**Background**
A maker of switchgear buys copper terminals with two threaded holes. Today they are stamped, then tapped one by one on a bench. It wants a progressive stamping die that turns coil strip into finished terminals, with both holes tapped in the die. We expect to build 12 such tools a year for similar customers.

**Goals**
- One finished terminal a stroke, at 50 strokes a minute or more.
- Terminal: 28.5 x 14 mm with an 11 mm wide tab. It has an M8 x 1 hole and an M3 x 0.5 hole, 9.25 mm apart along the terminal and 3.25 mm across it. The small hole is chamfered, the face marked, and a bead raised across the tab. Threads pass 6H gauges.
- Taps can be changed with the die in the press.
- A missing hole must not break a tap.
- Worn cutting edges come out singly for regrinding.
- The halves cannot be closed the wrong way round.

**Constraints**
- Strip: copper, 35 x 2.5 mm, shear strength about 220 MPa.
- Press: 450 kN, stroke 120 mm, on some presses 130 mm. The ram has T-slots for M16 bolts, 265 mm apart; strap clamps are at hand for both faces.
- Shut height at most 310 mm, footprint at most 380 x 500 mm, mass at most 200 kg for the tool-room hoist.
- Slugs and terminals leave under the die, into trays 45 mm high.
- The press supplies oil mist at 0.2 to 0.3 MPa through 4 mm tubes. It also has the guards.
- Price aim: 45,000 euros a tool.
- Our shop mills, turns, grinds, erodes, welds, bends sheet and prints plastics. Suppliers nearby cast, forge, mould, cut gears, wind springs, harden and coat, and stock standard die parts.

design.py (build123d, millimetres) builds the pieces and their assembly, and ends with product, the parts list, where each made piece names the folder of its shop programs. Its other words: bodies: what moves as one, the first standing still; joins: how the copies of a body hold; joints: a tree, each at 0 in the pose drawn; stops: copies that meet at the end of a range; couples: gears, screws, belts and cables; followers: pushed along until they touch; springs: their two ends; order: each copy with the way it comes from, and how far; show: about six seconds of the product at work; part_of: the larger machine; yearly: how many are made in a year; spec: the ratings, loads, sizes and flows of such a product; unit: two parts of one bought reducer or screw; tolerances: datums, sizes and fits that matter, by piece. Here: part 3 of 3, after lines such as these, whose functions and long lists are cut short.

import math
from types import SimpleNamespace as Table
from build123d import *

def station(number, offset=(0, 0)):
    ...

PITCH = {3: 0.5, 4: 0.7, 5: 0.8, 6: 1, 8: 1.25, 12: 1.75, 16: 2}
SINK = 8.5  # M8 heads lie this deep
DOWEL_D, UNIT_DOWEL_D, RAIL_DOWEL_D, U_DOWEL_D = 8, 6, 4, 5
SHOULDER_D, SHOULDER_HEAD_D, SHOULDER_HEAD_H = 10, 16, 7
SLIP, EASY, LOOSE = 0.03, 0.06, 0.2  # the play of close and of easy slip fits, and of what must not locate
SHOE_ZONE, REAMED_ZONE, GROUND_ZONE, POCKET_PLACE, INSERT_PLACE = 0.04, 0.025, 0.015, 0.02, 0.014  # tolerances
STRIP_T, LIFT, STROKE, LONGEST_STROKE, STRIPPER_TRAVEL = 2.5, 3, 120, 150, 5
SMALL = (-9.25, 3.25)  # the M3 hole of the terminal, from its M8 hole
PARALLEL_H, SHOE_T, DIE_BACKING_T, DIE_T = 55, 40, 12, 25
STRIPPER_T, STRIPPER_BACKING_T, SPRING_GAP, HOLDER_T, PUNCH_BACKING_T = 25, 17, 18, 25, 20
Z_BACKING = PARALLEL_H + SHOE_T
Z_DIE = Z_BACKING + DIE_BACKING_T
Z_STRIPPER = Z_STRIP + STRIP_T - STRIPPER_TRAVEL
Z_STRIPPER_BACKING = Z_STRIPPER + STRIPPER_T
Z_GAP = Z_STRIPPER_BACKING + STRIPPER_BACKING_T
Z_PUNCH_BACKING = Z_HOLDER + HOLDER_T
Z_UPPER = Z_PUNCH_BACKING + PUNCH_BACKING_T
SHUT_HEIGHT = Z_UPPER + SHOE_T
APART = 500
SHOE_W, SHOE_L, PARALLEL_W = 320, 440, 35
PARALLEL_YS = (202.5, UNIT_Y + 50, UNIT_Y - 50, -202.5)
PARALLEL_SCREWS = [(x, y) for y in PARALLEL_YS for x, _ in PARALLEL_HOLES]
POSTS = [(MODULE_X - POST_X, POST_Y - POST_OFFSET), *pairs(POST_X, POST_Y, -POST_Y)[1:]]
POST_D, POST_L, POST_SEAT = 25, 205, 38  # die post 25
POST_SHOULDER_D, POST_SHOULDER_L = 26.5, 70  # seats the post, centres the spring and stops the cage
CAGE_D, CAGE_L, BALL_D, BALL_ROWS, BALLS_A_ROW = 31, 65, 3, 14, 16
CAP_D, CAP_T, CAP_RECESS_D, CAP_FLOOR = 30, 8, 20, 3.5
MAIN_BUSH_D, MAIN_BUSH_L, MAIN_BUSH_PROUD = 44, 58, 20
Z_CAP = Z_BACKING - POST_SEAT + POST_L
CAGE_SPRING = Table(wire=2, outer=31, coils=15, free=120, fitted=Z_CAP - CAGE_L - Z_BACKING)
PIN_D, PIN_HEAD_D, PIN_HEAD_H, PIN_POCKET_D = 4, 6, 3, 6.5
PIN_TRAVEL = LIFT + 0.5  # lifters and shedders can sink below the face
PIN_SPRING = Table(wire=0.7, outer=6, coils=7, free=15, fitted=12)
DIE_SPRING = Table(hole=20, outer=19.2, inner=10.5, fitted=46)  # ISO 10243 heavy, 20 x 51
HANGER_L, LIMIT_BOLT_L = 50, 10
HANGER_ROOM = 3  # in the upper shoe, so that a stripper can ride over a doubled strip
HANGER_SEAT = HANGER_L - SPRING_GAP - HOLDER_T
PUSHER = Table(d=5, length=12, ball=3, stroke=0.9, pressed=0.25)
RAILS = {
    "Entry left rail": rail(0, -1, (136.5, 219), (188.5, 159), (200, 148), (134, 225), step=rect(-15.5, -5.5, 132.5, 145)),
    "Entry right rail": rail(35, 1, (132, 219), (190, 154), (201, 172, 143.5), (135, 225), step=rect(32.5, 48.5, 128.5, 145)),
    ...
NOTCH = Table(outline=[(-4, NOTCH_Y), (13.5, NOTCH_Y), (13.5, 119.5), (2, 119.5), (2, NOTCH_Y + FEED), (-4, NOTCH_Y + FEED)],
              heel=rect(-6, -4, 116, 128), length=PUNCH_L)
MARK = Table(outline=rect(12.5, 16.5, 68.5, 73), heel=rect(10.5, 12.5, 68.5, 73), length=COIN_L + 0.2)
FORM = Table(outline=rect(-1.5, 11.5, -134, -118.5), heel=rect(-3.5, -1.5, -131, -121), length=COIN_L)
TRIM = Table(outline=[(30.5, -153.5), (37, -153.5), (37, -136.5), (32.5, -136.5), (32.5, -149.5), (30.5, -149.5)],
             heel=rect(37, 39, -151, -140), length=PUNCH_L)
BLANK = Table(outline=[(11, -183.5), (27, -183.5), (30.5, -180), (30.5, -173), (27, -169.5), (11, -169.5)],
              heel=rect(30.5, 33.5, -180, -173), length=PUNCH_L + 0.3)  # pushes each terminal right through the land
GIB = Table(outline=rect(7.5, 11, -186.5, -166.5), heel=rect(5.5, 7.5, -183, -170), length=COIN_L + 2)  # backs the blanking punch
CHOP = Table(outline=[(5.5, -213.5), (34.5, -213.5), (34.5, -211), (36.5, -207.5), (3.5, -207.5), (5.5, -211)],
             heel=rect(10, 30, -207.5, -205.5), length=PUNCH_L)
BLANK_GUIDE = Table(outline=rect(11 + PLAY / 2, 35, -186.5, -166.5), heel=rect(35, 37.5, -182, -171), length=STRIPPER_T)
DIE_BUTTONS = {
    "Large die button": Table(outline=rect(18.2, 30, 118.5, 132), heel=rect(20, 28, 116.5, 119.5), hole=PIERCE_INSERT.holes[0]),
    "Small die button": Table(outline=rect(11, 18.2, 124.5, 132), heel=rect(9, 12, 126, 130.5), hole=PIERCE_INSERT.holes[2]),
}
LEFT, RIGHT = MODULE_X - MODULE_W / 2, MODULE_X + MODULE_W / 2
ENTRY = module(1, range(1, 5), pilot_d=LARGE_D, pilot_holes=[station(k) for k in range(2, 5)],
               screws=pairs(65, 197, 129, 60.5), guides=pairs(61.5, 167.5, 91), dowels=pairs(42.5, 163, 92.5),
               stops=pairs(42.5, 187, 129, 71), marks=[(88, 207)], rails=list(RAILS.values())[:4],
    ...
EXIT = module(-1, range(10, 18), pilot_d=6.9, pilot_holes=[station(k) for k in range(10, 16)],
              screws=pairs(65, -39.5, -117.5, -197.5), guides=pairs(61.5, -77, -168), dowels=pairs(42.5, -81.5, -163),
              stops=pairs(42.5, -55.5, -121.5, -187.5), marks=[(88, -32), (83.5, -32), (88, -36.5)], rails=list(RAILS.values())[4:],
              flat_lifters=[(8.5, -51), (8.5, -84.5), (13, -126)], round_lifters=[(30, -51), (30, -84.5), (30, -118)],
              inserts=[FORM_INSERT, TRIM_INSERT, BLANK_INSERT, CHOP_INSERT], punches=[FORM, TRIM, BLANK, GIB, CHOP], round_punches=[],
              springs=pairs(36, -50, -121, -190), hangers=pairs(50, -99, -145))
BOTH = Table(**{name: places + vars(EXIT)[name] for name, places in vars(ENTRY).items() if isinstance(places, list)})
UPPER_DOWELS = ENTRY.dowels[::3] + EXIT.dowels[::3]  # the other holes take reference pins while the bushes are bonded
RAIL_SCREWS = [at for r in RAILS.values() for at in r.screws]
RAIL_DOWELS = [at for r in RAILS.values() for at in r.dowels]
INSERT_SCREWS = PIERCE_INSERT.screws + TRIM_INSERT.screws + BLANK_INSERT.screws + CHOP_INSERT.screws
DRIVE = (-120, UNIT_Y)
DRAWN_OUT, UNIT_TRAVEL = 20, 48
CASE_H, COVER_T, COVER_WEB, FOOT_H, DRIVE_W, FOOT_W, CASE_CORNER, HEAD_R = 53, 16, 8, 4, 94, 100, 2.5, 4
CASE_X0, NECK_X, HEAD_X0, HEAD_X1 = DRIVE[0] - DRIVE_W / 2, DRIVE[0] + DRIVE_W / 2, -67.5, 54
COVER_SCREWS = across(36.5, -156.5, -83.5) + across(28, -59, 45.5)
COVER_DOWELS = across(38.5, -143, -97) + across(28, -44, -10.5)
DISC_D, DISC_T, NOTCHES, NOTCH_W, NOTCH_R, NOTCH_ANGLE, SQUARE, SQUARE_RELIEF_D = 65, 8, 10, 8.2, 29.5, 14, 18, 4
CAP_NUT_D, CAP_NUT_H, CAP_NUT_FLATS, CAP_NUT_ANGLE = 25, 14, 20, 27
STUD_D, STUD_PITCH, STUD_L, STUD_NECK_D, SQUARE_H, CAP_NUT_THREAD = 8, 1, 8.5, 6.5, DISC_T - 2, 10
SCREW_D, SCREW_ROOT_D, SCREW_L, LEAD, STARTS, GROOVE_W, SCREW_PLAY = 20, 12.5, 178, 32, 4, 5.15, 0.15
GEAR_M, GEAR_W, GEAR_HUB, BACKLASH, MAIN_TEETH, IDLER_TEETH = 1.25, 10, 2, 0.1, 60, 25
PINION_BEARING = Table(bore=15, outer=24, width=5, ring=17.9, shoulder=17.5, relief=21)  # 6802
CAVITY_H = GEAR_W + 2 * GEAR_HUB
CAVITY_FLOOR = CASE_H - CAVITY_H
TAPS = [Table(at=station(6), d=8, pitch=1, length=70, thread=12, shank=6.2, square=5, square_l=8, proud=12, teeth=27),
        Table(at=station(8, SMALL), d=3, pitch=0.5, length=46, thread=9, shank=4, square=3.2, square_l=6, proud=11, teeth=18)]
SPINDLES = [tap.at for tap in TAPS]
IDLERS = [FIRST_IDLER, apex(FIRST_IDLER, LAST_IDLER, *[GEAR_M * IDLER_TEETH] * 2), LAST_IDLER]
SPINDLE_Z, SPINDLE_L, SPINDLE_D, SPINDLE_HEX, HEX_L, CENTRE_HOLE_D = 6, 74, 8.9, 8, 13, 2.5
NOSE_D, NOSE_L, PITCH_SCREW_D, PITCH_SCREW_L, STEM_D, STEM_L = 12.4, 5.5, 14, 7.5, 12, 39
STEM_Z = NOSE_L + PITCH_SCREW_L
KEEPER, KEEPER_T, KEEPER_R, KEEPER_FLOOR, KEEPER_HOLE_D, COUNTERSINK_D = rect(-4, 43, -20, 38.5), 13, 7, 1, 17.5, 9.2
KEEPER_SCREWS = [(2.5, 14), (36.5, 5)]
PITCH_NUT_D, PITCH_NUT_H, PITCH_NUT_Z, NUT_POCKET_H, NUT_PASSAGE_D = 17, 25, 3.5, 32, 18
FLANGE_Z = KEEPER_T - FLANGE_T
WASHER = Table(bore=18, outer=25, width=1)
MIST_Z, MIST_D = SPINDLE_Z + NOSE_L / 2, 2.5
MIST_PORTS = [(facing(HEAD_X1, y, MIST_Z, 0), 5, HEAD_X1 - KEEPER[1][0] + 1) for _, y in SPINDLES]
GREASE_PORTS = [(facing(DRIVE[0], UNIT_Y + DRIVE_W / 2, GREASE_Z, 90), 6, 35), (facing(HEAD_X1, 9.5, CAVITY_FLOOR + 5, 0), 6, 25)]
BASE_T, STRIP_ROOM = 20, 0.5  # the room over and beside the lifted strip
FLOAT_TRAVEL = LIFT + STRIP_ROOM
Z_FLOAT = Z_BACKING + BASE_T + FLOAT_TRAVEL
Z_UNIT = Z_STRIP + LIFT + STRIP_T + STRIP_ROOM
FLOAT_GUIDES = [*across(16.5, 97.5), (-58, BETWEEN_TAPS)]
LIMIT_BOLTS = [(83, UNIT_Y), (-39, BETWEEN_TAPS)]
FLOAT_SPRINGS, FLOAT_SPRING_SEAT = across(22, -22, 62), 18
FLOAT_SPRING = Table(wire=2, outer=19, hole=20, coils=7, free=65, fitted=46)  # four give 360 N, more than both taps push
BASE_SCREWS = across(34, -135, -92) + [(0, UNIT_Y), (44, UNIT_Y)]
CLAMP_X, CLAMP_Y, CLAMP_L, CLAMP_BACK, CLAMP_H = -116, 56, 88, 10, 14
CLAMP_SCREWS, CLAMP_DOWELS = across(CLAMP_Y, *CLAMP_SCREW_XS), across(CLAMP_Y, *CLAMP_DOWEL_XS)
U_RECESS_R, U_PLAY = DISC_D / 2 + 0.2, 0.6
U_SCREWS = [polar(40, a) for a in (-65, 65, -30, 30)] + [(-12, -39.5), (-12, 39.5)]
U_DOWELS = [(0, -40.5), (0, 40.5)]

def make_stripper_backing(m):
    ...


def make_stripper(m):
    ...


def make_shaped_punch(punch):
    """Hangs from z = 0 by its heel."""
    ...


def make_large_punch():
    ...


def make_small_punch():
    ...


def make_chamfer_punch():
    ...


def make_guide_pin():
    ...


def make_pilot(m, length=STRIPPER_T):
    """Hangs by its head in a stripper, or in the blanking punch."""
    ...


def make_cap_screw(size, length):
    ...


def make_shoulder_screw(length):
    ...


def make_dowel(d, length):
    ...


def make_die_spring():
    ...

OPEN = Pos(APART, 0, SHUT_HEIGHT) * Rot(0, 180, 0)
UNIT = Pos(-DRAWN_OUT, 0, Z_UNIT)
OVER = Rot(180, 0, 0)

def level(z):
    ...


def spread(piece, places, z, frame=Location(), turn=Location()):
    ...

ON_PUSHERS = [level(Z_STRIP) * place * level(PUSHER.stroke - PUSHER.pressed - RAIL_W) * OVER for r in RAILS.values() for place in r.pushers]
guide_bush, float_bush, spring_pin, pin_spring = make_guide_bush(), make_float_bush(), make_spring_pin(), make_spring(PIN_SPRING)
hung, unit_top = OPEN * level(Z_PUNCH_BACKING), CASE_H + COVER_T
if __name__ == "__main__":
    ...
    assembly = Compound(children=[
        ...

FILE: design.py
        *spread(make_guide_pin(), BOTH.guides, 0, hung),  # Guide pin
        hung * Pos(*station(0)) * make_large_punch(),  # Large punch-1
        hung * Pos(*station(0, SMALL)) * make_small_punch(),  # Small punch-1
        hung * Pos(*station(2, SMALL)) * make_chamfer_punch(),  # Chamfer punch-1
        hung * make_shaped_punch(NOTCH),  # Notch punch-1
        hung * make_shaped_punch(MARK),  # Mark punch-1
        hung * make_shaped_punch(FORM),  # Form punch-1
        hung * make_shaped_punch(TRIM),  # Trim punch-1
        hung * make_shaped_punch(BLANK),  # Blank punch-1
        hung * make_shaped_punch(GIB),  # Thrust gib-1
        hung * make_shaped_punch(CHOP),  # Chop punch-1
        hung * Pos(*station(18)) * make_pilot(EXIT, BLANK.length),  # Punch pilot-1
        *spread(make_die_spring(), BOTH.springs, -DIE_SPRING.fitted, hung),  # Stripper spring
        *spread(make_shoulder_screw(HANGER_L), BOTH.hangers, Z_GAP, OPEN),  # Hanger
        OPEN * level(Z_STRIPPER_BACKING) * make_stripper_backing(ENTRY),  # Entry stripper backing-1
        OPEN * level(Z_STRIPPER_BACKING) * make_stripper_backing(EXIT),  # Exit stripper backing-1
        OPEN * level(Z_STRIPPER) * make_stripper(ENTRY),  # Entry stripper-1
        OPEN * level(Z_STRIPPER) * make_stripper(EXIT),  # Exit stripper-1
        OPEN * level(Z_STRIPPER_BACKING) * make_shaped_punch(BLANK_GUIDE),  # Stripper insert-1
        *spread(guide_bush, BOTH.guides, Z_STRIPPER, OPEN),  # Stripper bush
        *spread(make_cap_screw(8, 30), BOTH.screws, Z_STRIPPER + SINK, OPEN, OVER),  # Stripper screw
        *spread(make_dowel(DOWEL_D, 24), UPPER_DOWELS, Z_STRIPPER_BACKING - 12, OPEN),  # Stripper dowel
        *spread(make_pilot(ENTRY), ENTRY.pilots, Z_STRIPPER_BACKING, OPEN),  # Entry pilot
        *spread(make_pilot(EXIT), EXIT.pilots, Z_STRIPPER_BACKING, OPEN),  # Exit pilot
        *spread(spring_pin, BOTH.shedders, Z_STRIPPER_BACKING, OPEN, OVER),  # Shedder
        *spread(pin_spring, BOTH.shedders, Z_STRIPPER_BACKING + PIN_HEAD_H, OPEN),  # Shedder spring
    ])


# The product
C45, D2, O1, M2, CR6 = "steel C45", "tool steel D2", "tool steel O1", "high-speed steel M2", "bearing steel 100Cr6"
CRMO, CASE_STEEL, BRONZE, ALUMINIUM = "alloy steel 42CrMo4", "case-hardening steel 16MnCr5", "bronze CuSn12", "aluminium 6061-T6"
MODULES = {"Entry": ENTRY, "Exit": EXIT}
PUNCHES = {"Entry": ["Large punch", "Small punch", "Chamfer punch", "Notch punch", "Mark punch"],
           "Exit": ["Form punch", "Trim punch", "Blank punch", "Thrust gib", "Chop punch"]}
INSERTS = {"Entry": ["Pierce insert"], "Exit": ["Form insert", "Trim insert", "Blank insert", "Chop insert"]}
Z, BELOW = [0, 0, 1], [0, 0, -1]
HOIST = 200  # the upper half is lifted so far to turn it over
SCREW_DOWN = Z_UPPER - (Z_UNIT + CASE_H + COVER_T + DISC_T + CAP_NUT_H)  # the screw's lift at bottom dead centre
SCREW_UP = SCREW_DOWN + LONGEST_STROKE
CAGE_MEETS = Z_CAP - Z_UPPER + MAIN_BUSH_PROUD  # ram height at which the bushes reach the cages
FLOAT_MEETS = LIFT + STRIPPER_TRAVEL  # and at which the strippers reach the strip and the floating plate
CAGE_ROOM = CAGE_SPRING.fitted - POST_SHOULDER_L
STRIPPER_ROOM = PUNCH_BACKING_T - HANGER_SEAT - SHOULDER_HEAD_H + HANGER_ROOM
RELIEF_TRAVEL = CAVITY_FLOOR - PINION_BEARING.width - PITCH_NUT_Z - PITCH_NUT_H
TAP_TORQUES = {"M8": 3, "M3": 0.5}
CUTTING_FORCES = {"Small punch": 4800, "Blank punch": 28000, "Pierce insert": 23000,
                  "Large die button": 13000, "Small die button": 4800}  # copper strip, 220 MPa in shear


def made(material, finish, *names, **more):
    return {name: {"folder": name.lower().replace(" ", "_"), "material": material, "finish": finish, **more} for name in names}


def bought(what, *names, finish="blackened steel", **more):
    return {name: {"bought": what, "finish": finish, **more} for name in names}


def dowels(d, length, *names):
    return bought(f"hardened dowel pin {d} m6 x {length}, steel, ISO 8734", *names, finish="ground steel", material="hardened steel, 60 HRC")


def thread(male, d, pitch, z0, z1):
    return [{"male": male, "d": d, "pitch": pitch, "from": [0, 0, z0], "to": [0, 0, z1]}]


def copies(name, places, among=None):
    """The names of the copies at these places, out of all places of that piece."""
    return [f"{name}-{(among or places).index(at) + 1}" for at in places]


def point(at, z, frame=Location()):
    return list((frame * Pos(*at, z)).position)


def put(names, way=Z, travel=80):
    return {"put": [names] if isinstance(names, str) else names, "from": way, "travel": travel}


pieces = {
    **made(C45, "steel", "Lower shoe", "Upper shoe", "Tapping base", "Front clamp", "Rear clamp", "U plate"),
    **made("mild steel S235", "steel", "Parallel"),
    **made(C45, "ground steel", "Floating plate", "Entry punch holder", "Exit punch holder"),
    **made(C45, "blackened steel", "Post cap", "Cap nut"),
    **made(D2, "ground steel", *[f"{m} {plate}" for m in MODULES for plate in ("die plate", "die backing", "punch backing", "stripper backing")]),
    **made(D2, "ground steel", "Entry stripper", "Exit stripper", inside="blackened steel"),
    **made(D2, "ground steel", *INSERTS["Entry"], *INSERTS["Exit"], "Stripper insert", "Pitch stop", *DIE_BUTTONS),
    **made(M2, "ground steel", *PUNCHES["Entry"], *PUNCHES["Exit"], "Entry pilot", "Exit pilot", "Punch pilot", "Chamfer anvil"),
    **made(O1, "ground steel", *RAILS, "Stop button", "Flat lifter"),
    **made(O1, "ground steel", "Round lifter", "Shedder", folder="spring_pin"),
    **made(CR6, "ground steel", "Guide post", "Guide pin", "Float pin", "Float bush"),
    **made(CR6, "blackened steel", "Main bush"),
    **made(CR6, "ground steel", "Die bush", "Stripper bush", folder="guide_bush"),
    **made("spring steel", "blackened steel", "Cage spring"), **made("spring steel", "steel", "Relief spring", "Follow spring", "Float spring"),
    **made("spring steel", "steel", "Flat lifter spring", "Round lifter spring", "Shedder spring", folder="pin_spring"),
    **made(ALUMINIUM, "#f5dc5a anodised", "Gear case", "Gear cover"),
    **made(CASE_STEEL, "steel", "Main gear", "Idler", "M8 spindle gear", "M3 spindle gear"),
    **made(CRMO, "steel", "Notched disc"),
    **made(CRMO, "steel", "Drive screw", threads=thread(True, STUD_D, STUD_PITCH, DISC_T, DISC_T + STUD_L)),
    **made(BRONZE, "bronze", "Drive nut"),
    **made(C45, "steel", "Keeper plate"),
    **bought("ball cage for die post 25, 25 x 31 x 65, acetal with steel balls", "Ball cage", finish="#2b8798 plastic", material="acetal (POM)", grams=42),
    **bought("die spring heavy duty, hole 20, rod 10, 51 long, 94 N/mm", "Stripper spring", finish="red paint", material="spring steel", grams=39.5),
    **bought("shoulder screw 10 x 50, M8, ISO 7379, 12.9", "Hanger", material="alloy steel 12.9", threads=thread(True, 8, 1.25, -2.8, -13)),
    **bought("shoulder screw 10 x 10, M8, ISO 7379, 12.9", "Limit bolt", material="alloy steel 12.9", threads=thread(True, 8, 1.25, -2.8, -13)),
    **bought("grease nipple M6, DIN 71412 A, straight", "Grease nipple", finish="zinc steel", material="zinc steel", grams=3.1,
             threads=thread(True, 6, PITCH[6], 0, -5.5)),
    **bought("straight push-in fitting M5 for a 4 mm oil-mist tube, 10 bar", "Mist fitting", finish="nickel", material="brass", grams=7.6,
             threads=thread(True, 5, PITCH[5], 0, -4)),
    **bought("ball plunger M5 x 12, slot, steel, 6 to 12 N", "Side pusher", "Side pusher ball", material="steel"),
    **bought("shim ring 18 x 25 x 1, steel, DIN 988", "Relief washer", finish="steel", material="spring steel"),
    **bought("BEARING 6006", "Nut bearing outer", "Nut bearing inner", finish="steel"),
    **bought("shim ring 45 x 55 x 0.2, steel, DIN 988", "Bearing shim", finish="steel", material="spring steel"),
    **bought("BEARING 688", "Idler bearing outer", "Idler bearing inner", finish="steel"),
    **bought("BEARING 6802", "Spindle bearing outer", "Spindle bearing inner", finish="steel"),
    **bought("ISO4762 M12x50", "Parallel screw"), **bought("ISO4762 M8x70", "Holder screw"), **bought("ISO4762 M8x40", "Die screw"),
    **bought("ISO4762 M8x30", "Stripper screw"), **bought("ISO4762 M8x25", "Base screw", "Cover screw"), **bought("ISO4762 M8x20", "Clamp screw"),
    **bought("ISO4762 M5x30", "U plate screw"), **bought("ISO4762 M4x12", "Rail screw"), **bought("ISO7380 M8x16", "Cap screw"),
    **bought("flanged button screw M4 x 30, ISO 7380-2", "Insert screw", material="alloy steel 10.9", threads=thread(True, 4, PITCH[4], 0, -30)),
    **bought("flanged button screw M3 x 30, ISO 7380-2", "Form insert screw", material="alloy steel 10.9", threads=thread(True, 3, PITCH[3], 0, -30)),
    **bought("ISO10642 M4x20", "Keeper screw"), **bought("ISO4026 M3x3", "Set screw"),
    **dowels(8, 50, "Holder dowel", "Index pin"), **dowels(8, 40, "Die dowel"), **dowels(8, 24, "Stripper dowel"), **dowels(8, 20, "Stop pin"),
    **dowels(6, 30, "Cover dowel"), **dowels(6, 24, "Clamp dowel"),
    **dowels(5, 30, "U plate dowel"), **dowels(4, 32, "Rail dowel"),
}
pieces["Cap nut"]["threads"] = thread(False, STUD_D, STUD_PITCH, 0, CAP_NUT_THREAD)
pieces["Side pusher"]["threads"] = thread(True, PUSHER.d, PITCH[PUSHER.d], 0, -PUSHER.length)
bodies, joins, joints, stops, couples, followers, springs = {"frame": ["Lower shoe-1"]}, [], [], [], [], [], []
lower_steps, upper_steps, gear_steps, tap_steps = [], [], [], []


def join(names, to, how="press"):
    joins.extend([name, to, how] for name in names)


def joint(name, kind, on, members, at, axis=Z, **more):
    """A body, and the joint of the same name that moves it."""
    bodies[name] = members
    joints.append({"name": name, "type": kind, "on": on, "moves": name, "at": at, "axis": axis, **more})


def slide(name, on, members, at, axis, ends, **more):
    """A slide with the two copies that meet at each end."""
    joint(name, "slide", on, members, at, axis, range=sorted(ends), **more)
    stops.extend({"joint": name, "at": end, "between": pair} for end, pair in ends.items() if pair)


def spring(copy, at, seat, z0, pushes, z1, frame=Location()):
    springs.append({"copy": copy, "from": [seat, point(at, z0, frame)], "to": [pushes, point(at, z1, frame)]})


# On the posts, upper.slide is the ram's height over bottom dead centre.
joint("upper", "turn-slide", "frame",
      ["Upper shoe-1", "U plate-1", "Index pin-1", "Punch pilot-1", *copies("Main bush", POSTS), *copies("U plate screw", U_SCREWS),
       *copies("U plate dowel", U_DOWELS), *copies("Holder screw", BOTH.screws), *copies("Holder dowel", UPPER_DOWELS),
       *copies("Guide pin", BOTH.guides), *copies("Stripper spring", BOTH.springs)],
      [APART / 2, 0, SHUT_HEIGHT / 2], about=[0, -1, 0], range={"slide": [0, HOIST], "turn": [0, 180]},
      after={"upper.slide": HOIST}, comes_out=True, holds_by="hand")
join(copies("Guide post", POSTS) + copies("Die dowel", BOTH.dowels), "Lower shoe-1")
join(copies("Main bush", POSTS), "Upper shoe-1", "glue")
join(["Index pin-1", *copies("U plate dowel", U_DOWELS), *copies("Holder dowel", UPPER_DOWELS)], "Upper shoe-1")
for k, at in enumerate(POSTS, 1):
    cage = f"Ball cage-{k}"
    slide(f"cage {k}", "frame", [cage], point(at, Z_CAP), BELOW, {0: [cage, f"Post cap-{k}"], CAGE_ROOM: [cage, f"Guide post-{k}"]})
    spring(f"Cage spring-{k}", at, "frame", Z_BACKING, f"cage {k}", Z_CAP - CAGE_L)
for k, (place, name) in enumerate(zip(ON_PUSHERS, [name for name, r in RAILS.items() if r.pushers]), 1):
    joint(f"side pusher {k}", "slide", "frame", [f"Side pusher ball-{k}"], list(place.position), [1, 0, 0], range=[0, PUSHER.stroke])
    join([f"Side pusher-{k}"], f"{name}-1", "glue")  # thread locker

for name, m in MODULES.items():
    def own(piece, places):
        return copies(piece, vars(m)[places], vars(BOTH)[places])

    die, holder, stripper, backing = (f"{name} {plate}-1" for plate in ("die plate", "punch holder", "stripper", "stripper backing"))
    body, punches, pilots = f"{name.lower()} stripper", [f"{p}-1" for p in PUNCHES[name]], copies(f"{name} pilot", m.pilots)
    stripper_dowels = copies("Stripper dowel", m.dowels[::3], UPPER_DOWELS)
    let_in = pilots + ["Stripper insert-1"] * (m is EXIT)
    join(own("Die bush", "guides"), die, "glue")
    join(own("Guide pin", "guides"), holder)
    join(own("Stripper bush", "guides"), stripper, "glue")
    bodies["upper"] += [holder, f"{name} punch backing-1", *punches]
    hanger = own("Hanger", "hangers")[0]
    slide(body, "upper", [stripper, backing, *let_in, *stripper_dowels, *own("Stripper bush", "guides"), *own("Stripper screw", "screws"),
                          *own("Hanger", "hangers"), *own("Shedder spring", "shedders")],
          point(m.guides[0], Z_STRIPPER, OPEN), BELOW, {0: [hanger, f"{name} punch backing-1"], STRIPPER_ROOM: [hanger, "Upper shoe-1"]})
    for at, copy in zip(m.springs, own("Stripper spring", "springs")):
        spring(copy, at, "upper", Z_PUNCH_BACKING, body, Z_PUNCH_BACKING - DIE_SPRING.fitted, OPEN)
    for piece, places, on, face, floor, z, way, frame in (
            ("Flat lifter", "flat_lifters", "frame", die, "Lower shoe-1", Z_BACKING + PIN_TRAVEL, -1, Location()),
            ("Round lifter", "round_lifters", "frame", die, "Lower shoe-1", Z_DIE - PIN_HEAD_H, -1, Location()),
            ("Shedder", "shedders", body, stripper, backing, Z_STRIPPER_BACKING + PIN_HEAD_H, 1, OPEN)):
        for at, copy, coil in zip(vars(m)[places], own(piece, places), own(f"{piece} spring", places)):
            pin = copy.lower().replace("-", " ")
            slide(pin, on, [copy], point(at, z, frame), BELOW, {0: [copy, face], PIN_TRAVEL: [copy, floor]})
            spring(coil, at, on, z + way * PIN_SPRING.fitted, pin, z, frame)
    lower_steps += [
        put(own("Die dowel", "dowels")), put(f"{name} die backing-1"),
        put(own("Flat lifter spring", "flat_lifters") + own("Round lifter spring", "round_lifters")),
        put(own("Flat lifter", "flat_lifters") + own("Round lifter", "round_lifters")),
        {"group": f"{name} die", "steps": [{"put": [die]}, put(own("Stop button", "stops") + ["Chamfer anvil-1"] * (m is ENTRY), BELOW)]},
        put(f"@{name} die"), put(own("Die screw", "screws")), put(own("Die bush", "guides")),
        *[put(f"{insert}-1") for insert in ["Pitch stop", *DIE_BUTTONS] * (m is ENTRY) + INSERTS[name]]]
    upper_steps += [
        {"group": body, "steps": [
            {"put": [stripper]}, put(own("Stripper bush", "guides") + let_in + own("Shedder", "shedders") + stripper_dowels, BELOW),
            put(own("Shedder spring", "shedders"), BELOW), put(backing, BELOW), put(own("Stripper screw", "screws"))]},
        {"group": f"{name} module", "steps": [
            {"put": [holder]}, put(own("Guide pin", "guides"), BELOW, 120), *[put(punch, BELOW, 100) for punch in punches],
            *[put("Punch pilot-1", BELOW, 100)] * (m is EXIT), put(f"{name} punch backing-1", BELOW), put(own("Stripper spring", "springs"), Z, 120),
            put(f"@{body}", Z, 100), put(own("Hanger", "hangers"), BELOW)]},
        put(f"@{name} module")]

# Floating plate, and the tapping unit that slides in over it
slide("float", "frame", ["Floating plate-1", *copies("Float bush", FLOAT_GUIDES), *copies("Limit bolt", LIMIT_BOLTS)],
      point(FLOAT_GUIDES[0], Z_FLOAT), BELOW, {0: ["Limit bolt-1", "Tapping base-1"], FLOAT_TRAVEL: ["Floating plate-1", "Tapping base-1"]})
for at, copy in zip(FLOAT_SPRINGS, copies("Float spring", FLOAT_SPRINGS)):
    spring(copy, at, "frame", Z_BACKING - FLOAT_SPRING_SEAT, "float", Z_BACKING - FLOAT_SPRING_SEAT + FLOAT_SPRING.fitted)
join(copies("Float pin", FLOAT_GUIDES), "Tapping base-1")
join(copies("Float bush", FLOAT_GUIDES), "Floating plate-1", "glue")
join(copies("Clamp dowel", CLAMP_DOWELS), "Tapping base-1")
join(["Stop pin-1", *copies("Cover dowel", COVER_DOWELS)], "Gear case-1")
PORTS = copies("Grease nipple", GREASE_PORTS) + copies("Mist fitting", MIST_PORTS)

# The clamp screws are slackened for this move
slide("unit", "frame", ["Gear case-1", "Gear cover-1", "Keeper plate-1", "Stop pin-1", "Bearing shim-1", *PORTS,
                        *copies("Cover screw", COVER_SCREWS), *copies("Cover dowel", COVER_DOWELS), *copies("Keeper screw", KEEPER_SCREWS),
                        *copies("Follow spring", SPINDLES)],
      point(DRIVE, 0, UNIT), [1, 0, 0], {DRAWN_OUT - CLAMP_L: None, DRAWN_OUT: ["Stop pin-1", "Tapping base-1"]},
      comes_out=True, holds_by=["Front clamp-1", "Gear case-1"])
slide("screw", "unit", ["Drive screw-1", "Notched disc-1", "Cap nut-1"], point(DRIVE, CASE_H, UNIT), Z,
      {0: ["Notched disc-1", "Gear cover-1"], SCREW_UP: None}, comes_out=True)  # off the index pin it can turn as well


def shaft(name, members, at, bearing, number, drive, driver, ratio, late=False, **more):
    """A gear between its two bearings, which are tight on it and slip into case and cover, and what drives it."""
    inner, outer = ([f"{bearing} bearing {ring}-{2 * number - k}" for k in (1, 0)] for ring in ("inner", "outer"))
    joint(name, "hinge", "unit", members + inner, point(at, CAVITY_FLOOR + CAVITY_H / 2, UNIT))
    bodies["unit"] += outer
    join(inner, members[0])
    couples.append({"follows": name, "drive": drive, "ratio": ratio, "between": [members[0], driver], **more})
    aside = [{"put": members[:1]}, *map(put, members[1:]), put([outer[0], inner[0]], BELOW)]
    (gear_steps if late else aside).append(put([outer[1], inner[1]]))
    gear_steps[:0] = [{"group": name, "steps": aside}, put(f"@{name}")]


join(["Main gear-1"], "Drive nut-1")
shaft("nut", ["Drive nut-1", "Main gear-1"], DRIVE, "Nut", 1, "screw", "Drive screw-1", 360 / LEAD, left=True, starts=STARTS)
shaft("idler 1", ["Idler-1"], IDLERS[0], "Idler", 1, "nut", "Main gear-1", -MAIN_TEETH / IDLER_TEETH)
for k in (2, 3):
    shaft(f"idler {k}", [f"Idler-{k}"], IDLERS[k - 1], "Idler", k, f"idler {k - 1}", f"Idler-{k - 1}", -1)
for k, tap in enumerate(TAPS, 1):
    at, size = tap.at, f"M{tap.d}"
    spindle, gear, nut, washer = f"{size} spindle-1", f"{size} spindle gear-1", f"{size} pitch nut-1", f"Relief washer-{k}"
    pieces |= made(CRMO, "ground steel", f"{size} spindle", threads=thread(True, PITCH_SCREW_D, tap.pitch, NOSE_L, STEM_Z))
    pieces |= made(BRONZE, "bronze", f"{size} pitch nut", threads=thread(False, PITCH_SCREW_D, tap.pitch, PITCH_NUT_Z, PITCH_NUT_Z + PITCH_NUT_H))
    pieces |= bought(f"forming tap {size} x {tap.pitch}, HSS, JIS, lead 2 pitches, {tap.length} long, shank {tap.shank}, square {tap.square}",
                     f"{size} tap", finish="gold", material=M2)
    # The M3 gear's upper bearing overhangs the idler's teeth: it is pressed on last, against an anvil in the spindle's passage
    shaft(f"{size} gear", [gear], at, "Spindle", k, "idler 3", "Idler-3", -IDLER_TEETH / tap.teeth, late=size == "M3")
    slide(f"{size} relief", "unit", [nut], point(at, KEEPER_T, UNIT), Z,
          {-FLOAT_TRAVEL: [nut, "Keeper plate-1"], RELIEF_TRAVEL: [nut, f"Spindle bearing inner-{2 * k - 1}"]}, after={"screw": 0})
    slide(f"{size} washer", "unit", [washer, f"Relief spring-{k}"], point(at, KEEPER_T, UNIT), Z, {0: [washer, "Keeper plate-1"], RELIEF_TRAVEL: None})
    followers.append({"joint": f"{size} washer", "between": [washer, nut], "toward": -1})
    spring(f"Relief spring-{k}", at, "unit", NUT_POCKET_H, f"{size} washer", KEEPER_T + WASHER.width, UNIT)
    spring(f"Follow spring-{k}", at, "unit", KEEPER_FLOOR, f"{size} relief", FLANGE_Z, UNIT)
    joint(f"{size} tap", "screw", f"{size} relief", [spindle, f"{size} tap-1", f"Set screw-{k}"], point(at, SPINDLE_Z + NOSE_L, UNIT),
          pitch=tap.pitch, range=[0, 360 * SCREW_UP / LEAD * MAIN_TEETH / tap.teeth])
    couples.append({"follows": f"{size} tap", "drive": f"{size} gear", "ratio": 1, "between": [spindle, gear]})  # sliding keys, not teeth
    tap_steps += [{"group": size, "steps": [{"put": [spindle]}, put(f"{size} tap-1", BELOW), put(f"Set screw-{k}", [1, 0, 0], 10), put(nut, BELOW)]},
                  put(f"Relief spring-{k}", BELOW), put(washer, BELOW), put(f"@{size}", BELOW, 100), put(f"Follow spring-{k}", BELOW)]

# Cap nut, set screws, side pushers, insert, keeper and post cap screws, hangers and limit bolts go in with thread locker.
# Bushes are listed where they go in; their bond cures later, with their pins or posts in them
order = [
    {"put": ["Lower shoe-1"]}, put(copies("Parallel", PARALLEL_YS), BELOW), put(copies("Parallel screw", PARALLEL_SCREWS), BELOW, 100),
    *[put(copies(piece, POSTS), Z, POST_L) for piece in ("Guide post", "Cage spring", "Ball cage", "Post cap", "Cap screw")],
    *lower_steps, put(["Form insert screw-1", *copies("Insert screw", INSERT_SCREWS)]),
    put(copies("Rail dowel", RAIL_DOWELS)), put([f"{name}-1" for name in RAILS]), put(copies("Rail screw", RAIL_SCREWS)),
    *[put([f"Side pusher-{k}", f"Side pusher ball-{k}"], [1, 0, 0], 20) for k in (1, 2)],
    put("Tapping base-1"), put(copies("Float pin", FLOAT_GUIDES) + copies("Clamp dowel", CLAMP_DOWELS)),
    put(copies("Base screw", BASE_SCREWS)), put(copies("Float spring", FLOAT_SPRINGS)),
    put("Floating plate-1", Z, 100), put(copies("Float bush", FLOAT_GUIDES)),
    put(copies("Limit bolt", LIMIT_BOLTS), BELOW, 140),
    {"group": "tapping unit", "steps": [
        {"put": ["Gear case-1"]}, put("Stop pin-1", BELOW), put(PORTS[0], [0, 1, 0], 10), put(PORTS[1:], [1, 0, 0], 10),
        *gear_steps, put(["Bearing shim-1", *copies("Cover dowel", COVER_DOWELS)]),
        put("Gear cover-1"), put(copies("Cover screw", COVER_SCREWS)),
        *tap_steps, put("Keeper plate-1", BELOW), put(copies("Keeper screw", KEEPER_SCREWS), BELOW),
        {**put("Drive screw-1", Z, SCREW_L + 5), "lead": -LEAD, "at": point(DRIVE, 0, UNIT)}, put("Notched disc-1"), put("Cap nut-1")]},
    put(["Front clamp-1", "Rear clamp-1"]), put(copies("Clamp screw", CLAMP_SCREWS)), put("@tapping unit", [-1, 0, 0], 250),
    {"group": "upper half", "steps": [
        {"put": ["Upper shoe-1"]}, put(["Index pin-1", *copies("Main bush", POSTS), *copies("U plate dowel", U_DOWELS), *copies("Holder dowel", UPPER_DOWELS)]),
        put("U plate-1"), put(copies("U plate screw", U_SCREWS)), *upper_steps, put(copies("Holder screw", BOTH.screws), BELOW, 100)]},
    put("@upper half", Z, HOIST),
]


def doweled(places, z, zone, size="H7"):
    """Holes that take the same pins as those of another plate, and the zone that their axes lie in."""
    return [{"at": [*at, z], "size": size, "position": zone} for at in places]


def sides(insert, place=POCKET_PLACE, play=0):
    """The wire-cut faces that locate an insert in its die plate."""
    (x0, y0), _, (x1, y1), _ = insert.outline
    places = [(x0 + play / 2, y1 - 2), (x0 + 2, y1 - play / 2), (x1 - play / 2, y0 + 2), (x1 - 2, y0 + play / 2)]
    return [{"at": [*at, DIE_T / 2], "place": place} for at in places]


tolerances = {"Lower shoe": {"features": doweled(BOTH.dowels + FLOAT_GUIDES, SHOE_T / 2, SHOE_ZONE)},
              "Tapping base": {"features": doweled(FLOAT_GUIDES, BASE_T / 2, REAMED_ZONE)},
              "Gear case": {"features": doweled(COVER_DOWELS, CASE_H - UNIT_DOWEL_D, REAMED_ZONE)},
              "Gear cover": {"features": doweled(COVER_DOWELS, COVER_T / 2, REAMED_ZONE)}}
for name, m in MODULES.items():
    tolerances[f"{name} die plate"] = {"datums": [[LEFT + 3, m.dowels[0][1], 0], *[[*at, DIE_T / 2] for at in m.dowels[::3]]],
                                       "features": doweled(m.dowels, DIE_T / 2, GROUND_ZONE, "H6") + [face for i in m.inserts for face in sides(i)]}
    for piece, insert in zip(INSERTS[name], m.inserts):
        (x, y), held = insert.outline[0], sides(insert, INSERT_PLACE, SLIP)
        tolerances[piece] = {"datums": [[x + 1, y + 1, 0], held[0]["at"], held[1]["at"]], "features": held}


def ram_at(height, seconds, coupled=True):
    """Every joint that the ram moves, at this height over bottom dead centre."""
    sunk = min(LIFT, max(0, FLOAT_MEETS - height))
    moves = {"upper.slide": height, "float": sunk} | ({"screw": SCREW_DOWN + height} if coupled else {})
    moves |= {name: max(0, STRIPPER_TRAVEL - height) for name in bodies if "stripper" in name}
    moves |= {name: max(0, CAGE_MEETS - height) / 2 for name in bodies if "cage" in name}
    moves |= {name: sunk for name in bodies if "lifter" in name or "shedder" in name}
    return {"move": moves, "seconds": seconds, "steady": True}


product = {
    "name": "Progressive stamping die with in-die tapping unit", "yearly": 12, "part_of": "stamping press",
    "pieces": pieces, "bodies": bodies, "joins": joins, "joints": joints, "stops": stops, "couples": couples, "followers": followers,
    "springs": springs, "order": order, "tolerances": tolerances,
    "show": [{"move": {"upper.slide": HOIST, "screw": SCREW_DOWN + STRIPPER_TRAVEL - U_PLAY / 2}, "seconds": 0.6},
             {"move": {"upper.turn": 180, "unit": DRAWN_OUT - UNIT_TRAVEL}, "seconds": 1.1},
             ram_at(CAGE_MEETS, 0.5, False), ram_at(FLOAT_MEETS, 0.3, False), ram_at(STRIPPER_TRAVEL, 0.1, False),
             {"move": {"unit": DRAWN_OUT}, "seconds": 0.6}, ram_at(FLOAT_MEETS, 0.1), ram_at(CAGE_MEETS, 0.3), ram_at(STROKE, 0.6),
             ram_at(CAGE_MEETS, 0.6), ram_at(FLOAT_MEETS, 0.4), ram_at(STRIPPER_TRAVEL, 0.1), ram_at(0, 0.2),
             ram_at(STRIPPER_TRAVEL, 0.2), ram_at(FLOAT_MEETS, 0.1), ram_at(CAGE_MEETS, 0.4), ram_at(STROKE, 0.6)],
    "spec": {
        "size": [APART + SHOE_W / 2 - CASE_X0 + DRAWN_OUT, SHOE_L, Z_CAP + CAP_T], "grams": 171000,
        "mates": [["Upper shoe-1", "M16"], ["Lower shoe-1", "M12"]],  # eye bolts, DIN 580
        "work": [{"drive": "screw", "by": "motor", "out": f"{size} tap", "travel": 3600, "newtons": 1000 * torque}
                 for size, torque in TAP_TORQUES.items()],
        "flows": [{"of": "air with oil mist", "bar": 2, "in": point((HEAD_X1 + 15, y), MIST_Z, UNIT), "out": point((x + 6, y), 2, UNIT)} for x, y in SPINDLES],
        "loads": [*[{"joint": f"{size} gear", "newton_metres": torque} for size, torque in TAP_TORQUES.items()],
                  *[{"on": f"{name}-1", "newtons": newtons, "way": BELOW} for name, newtons in CUTTING_FORCES.items()]]},
}
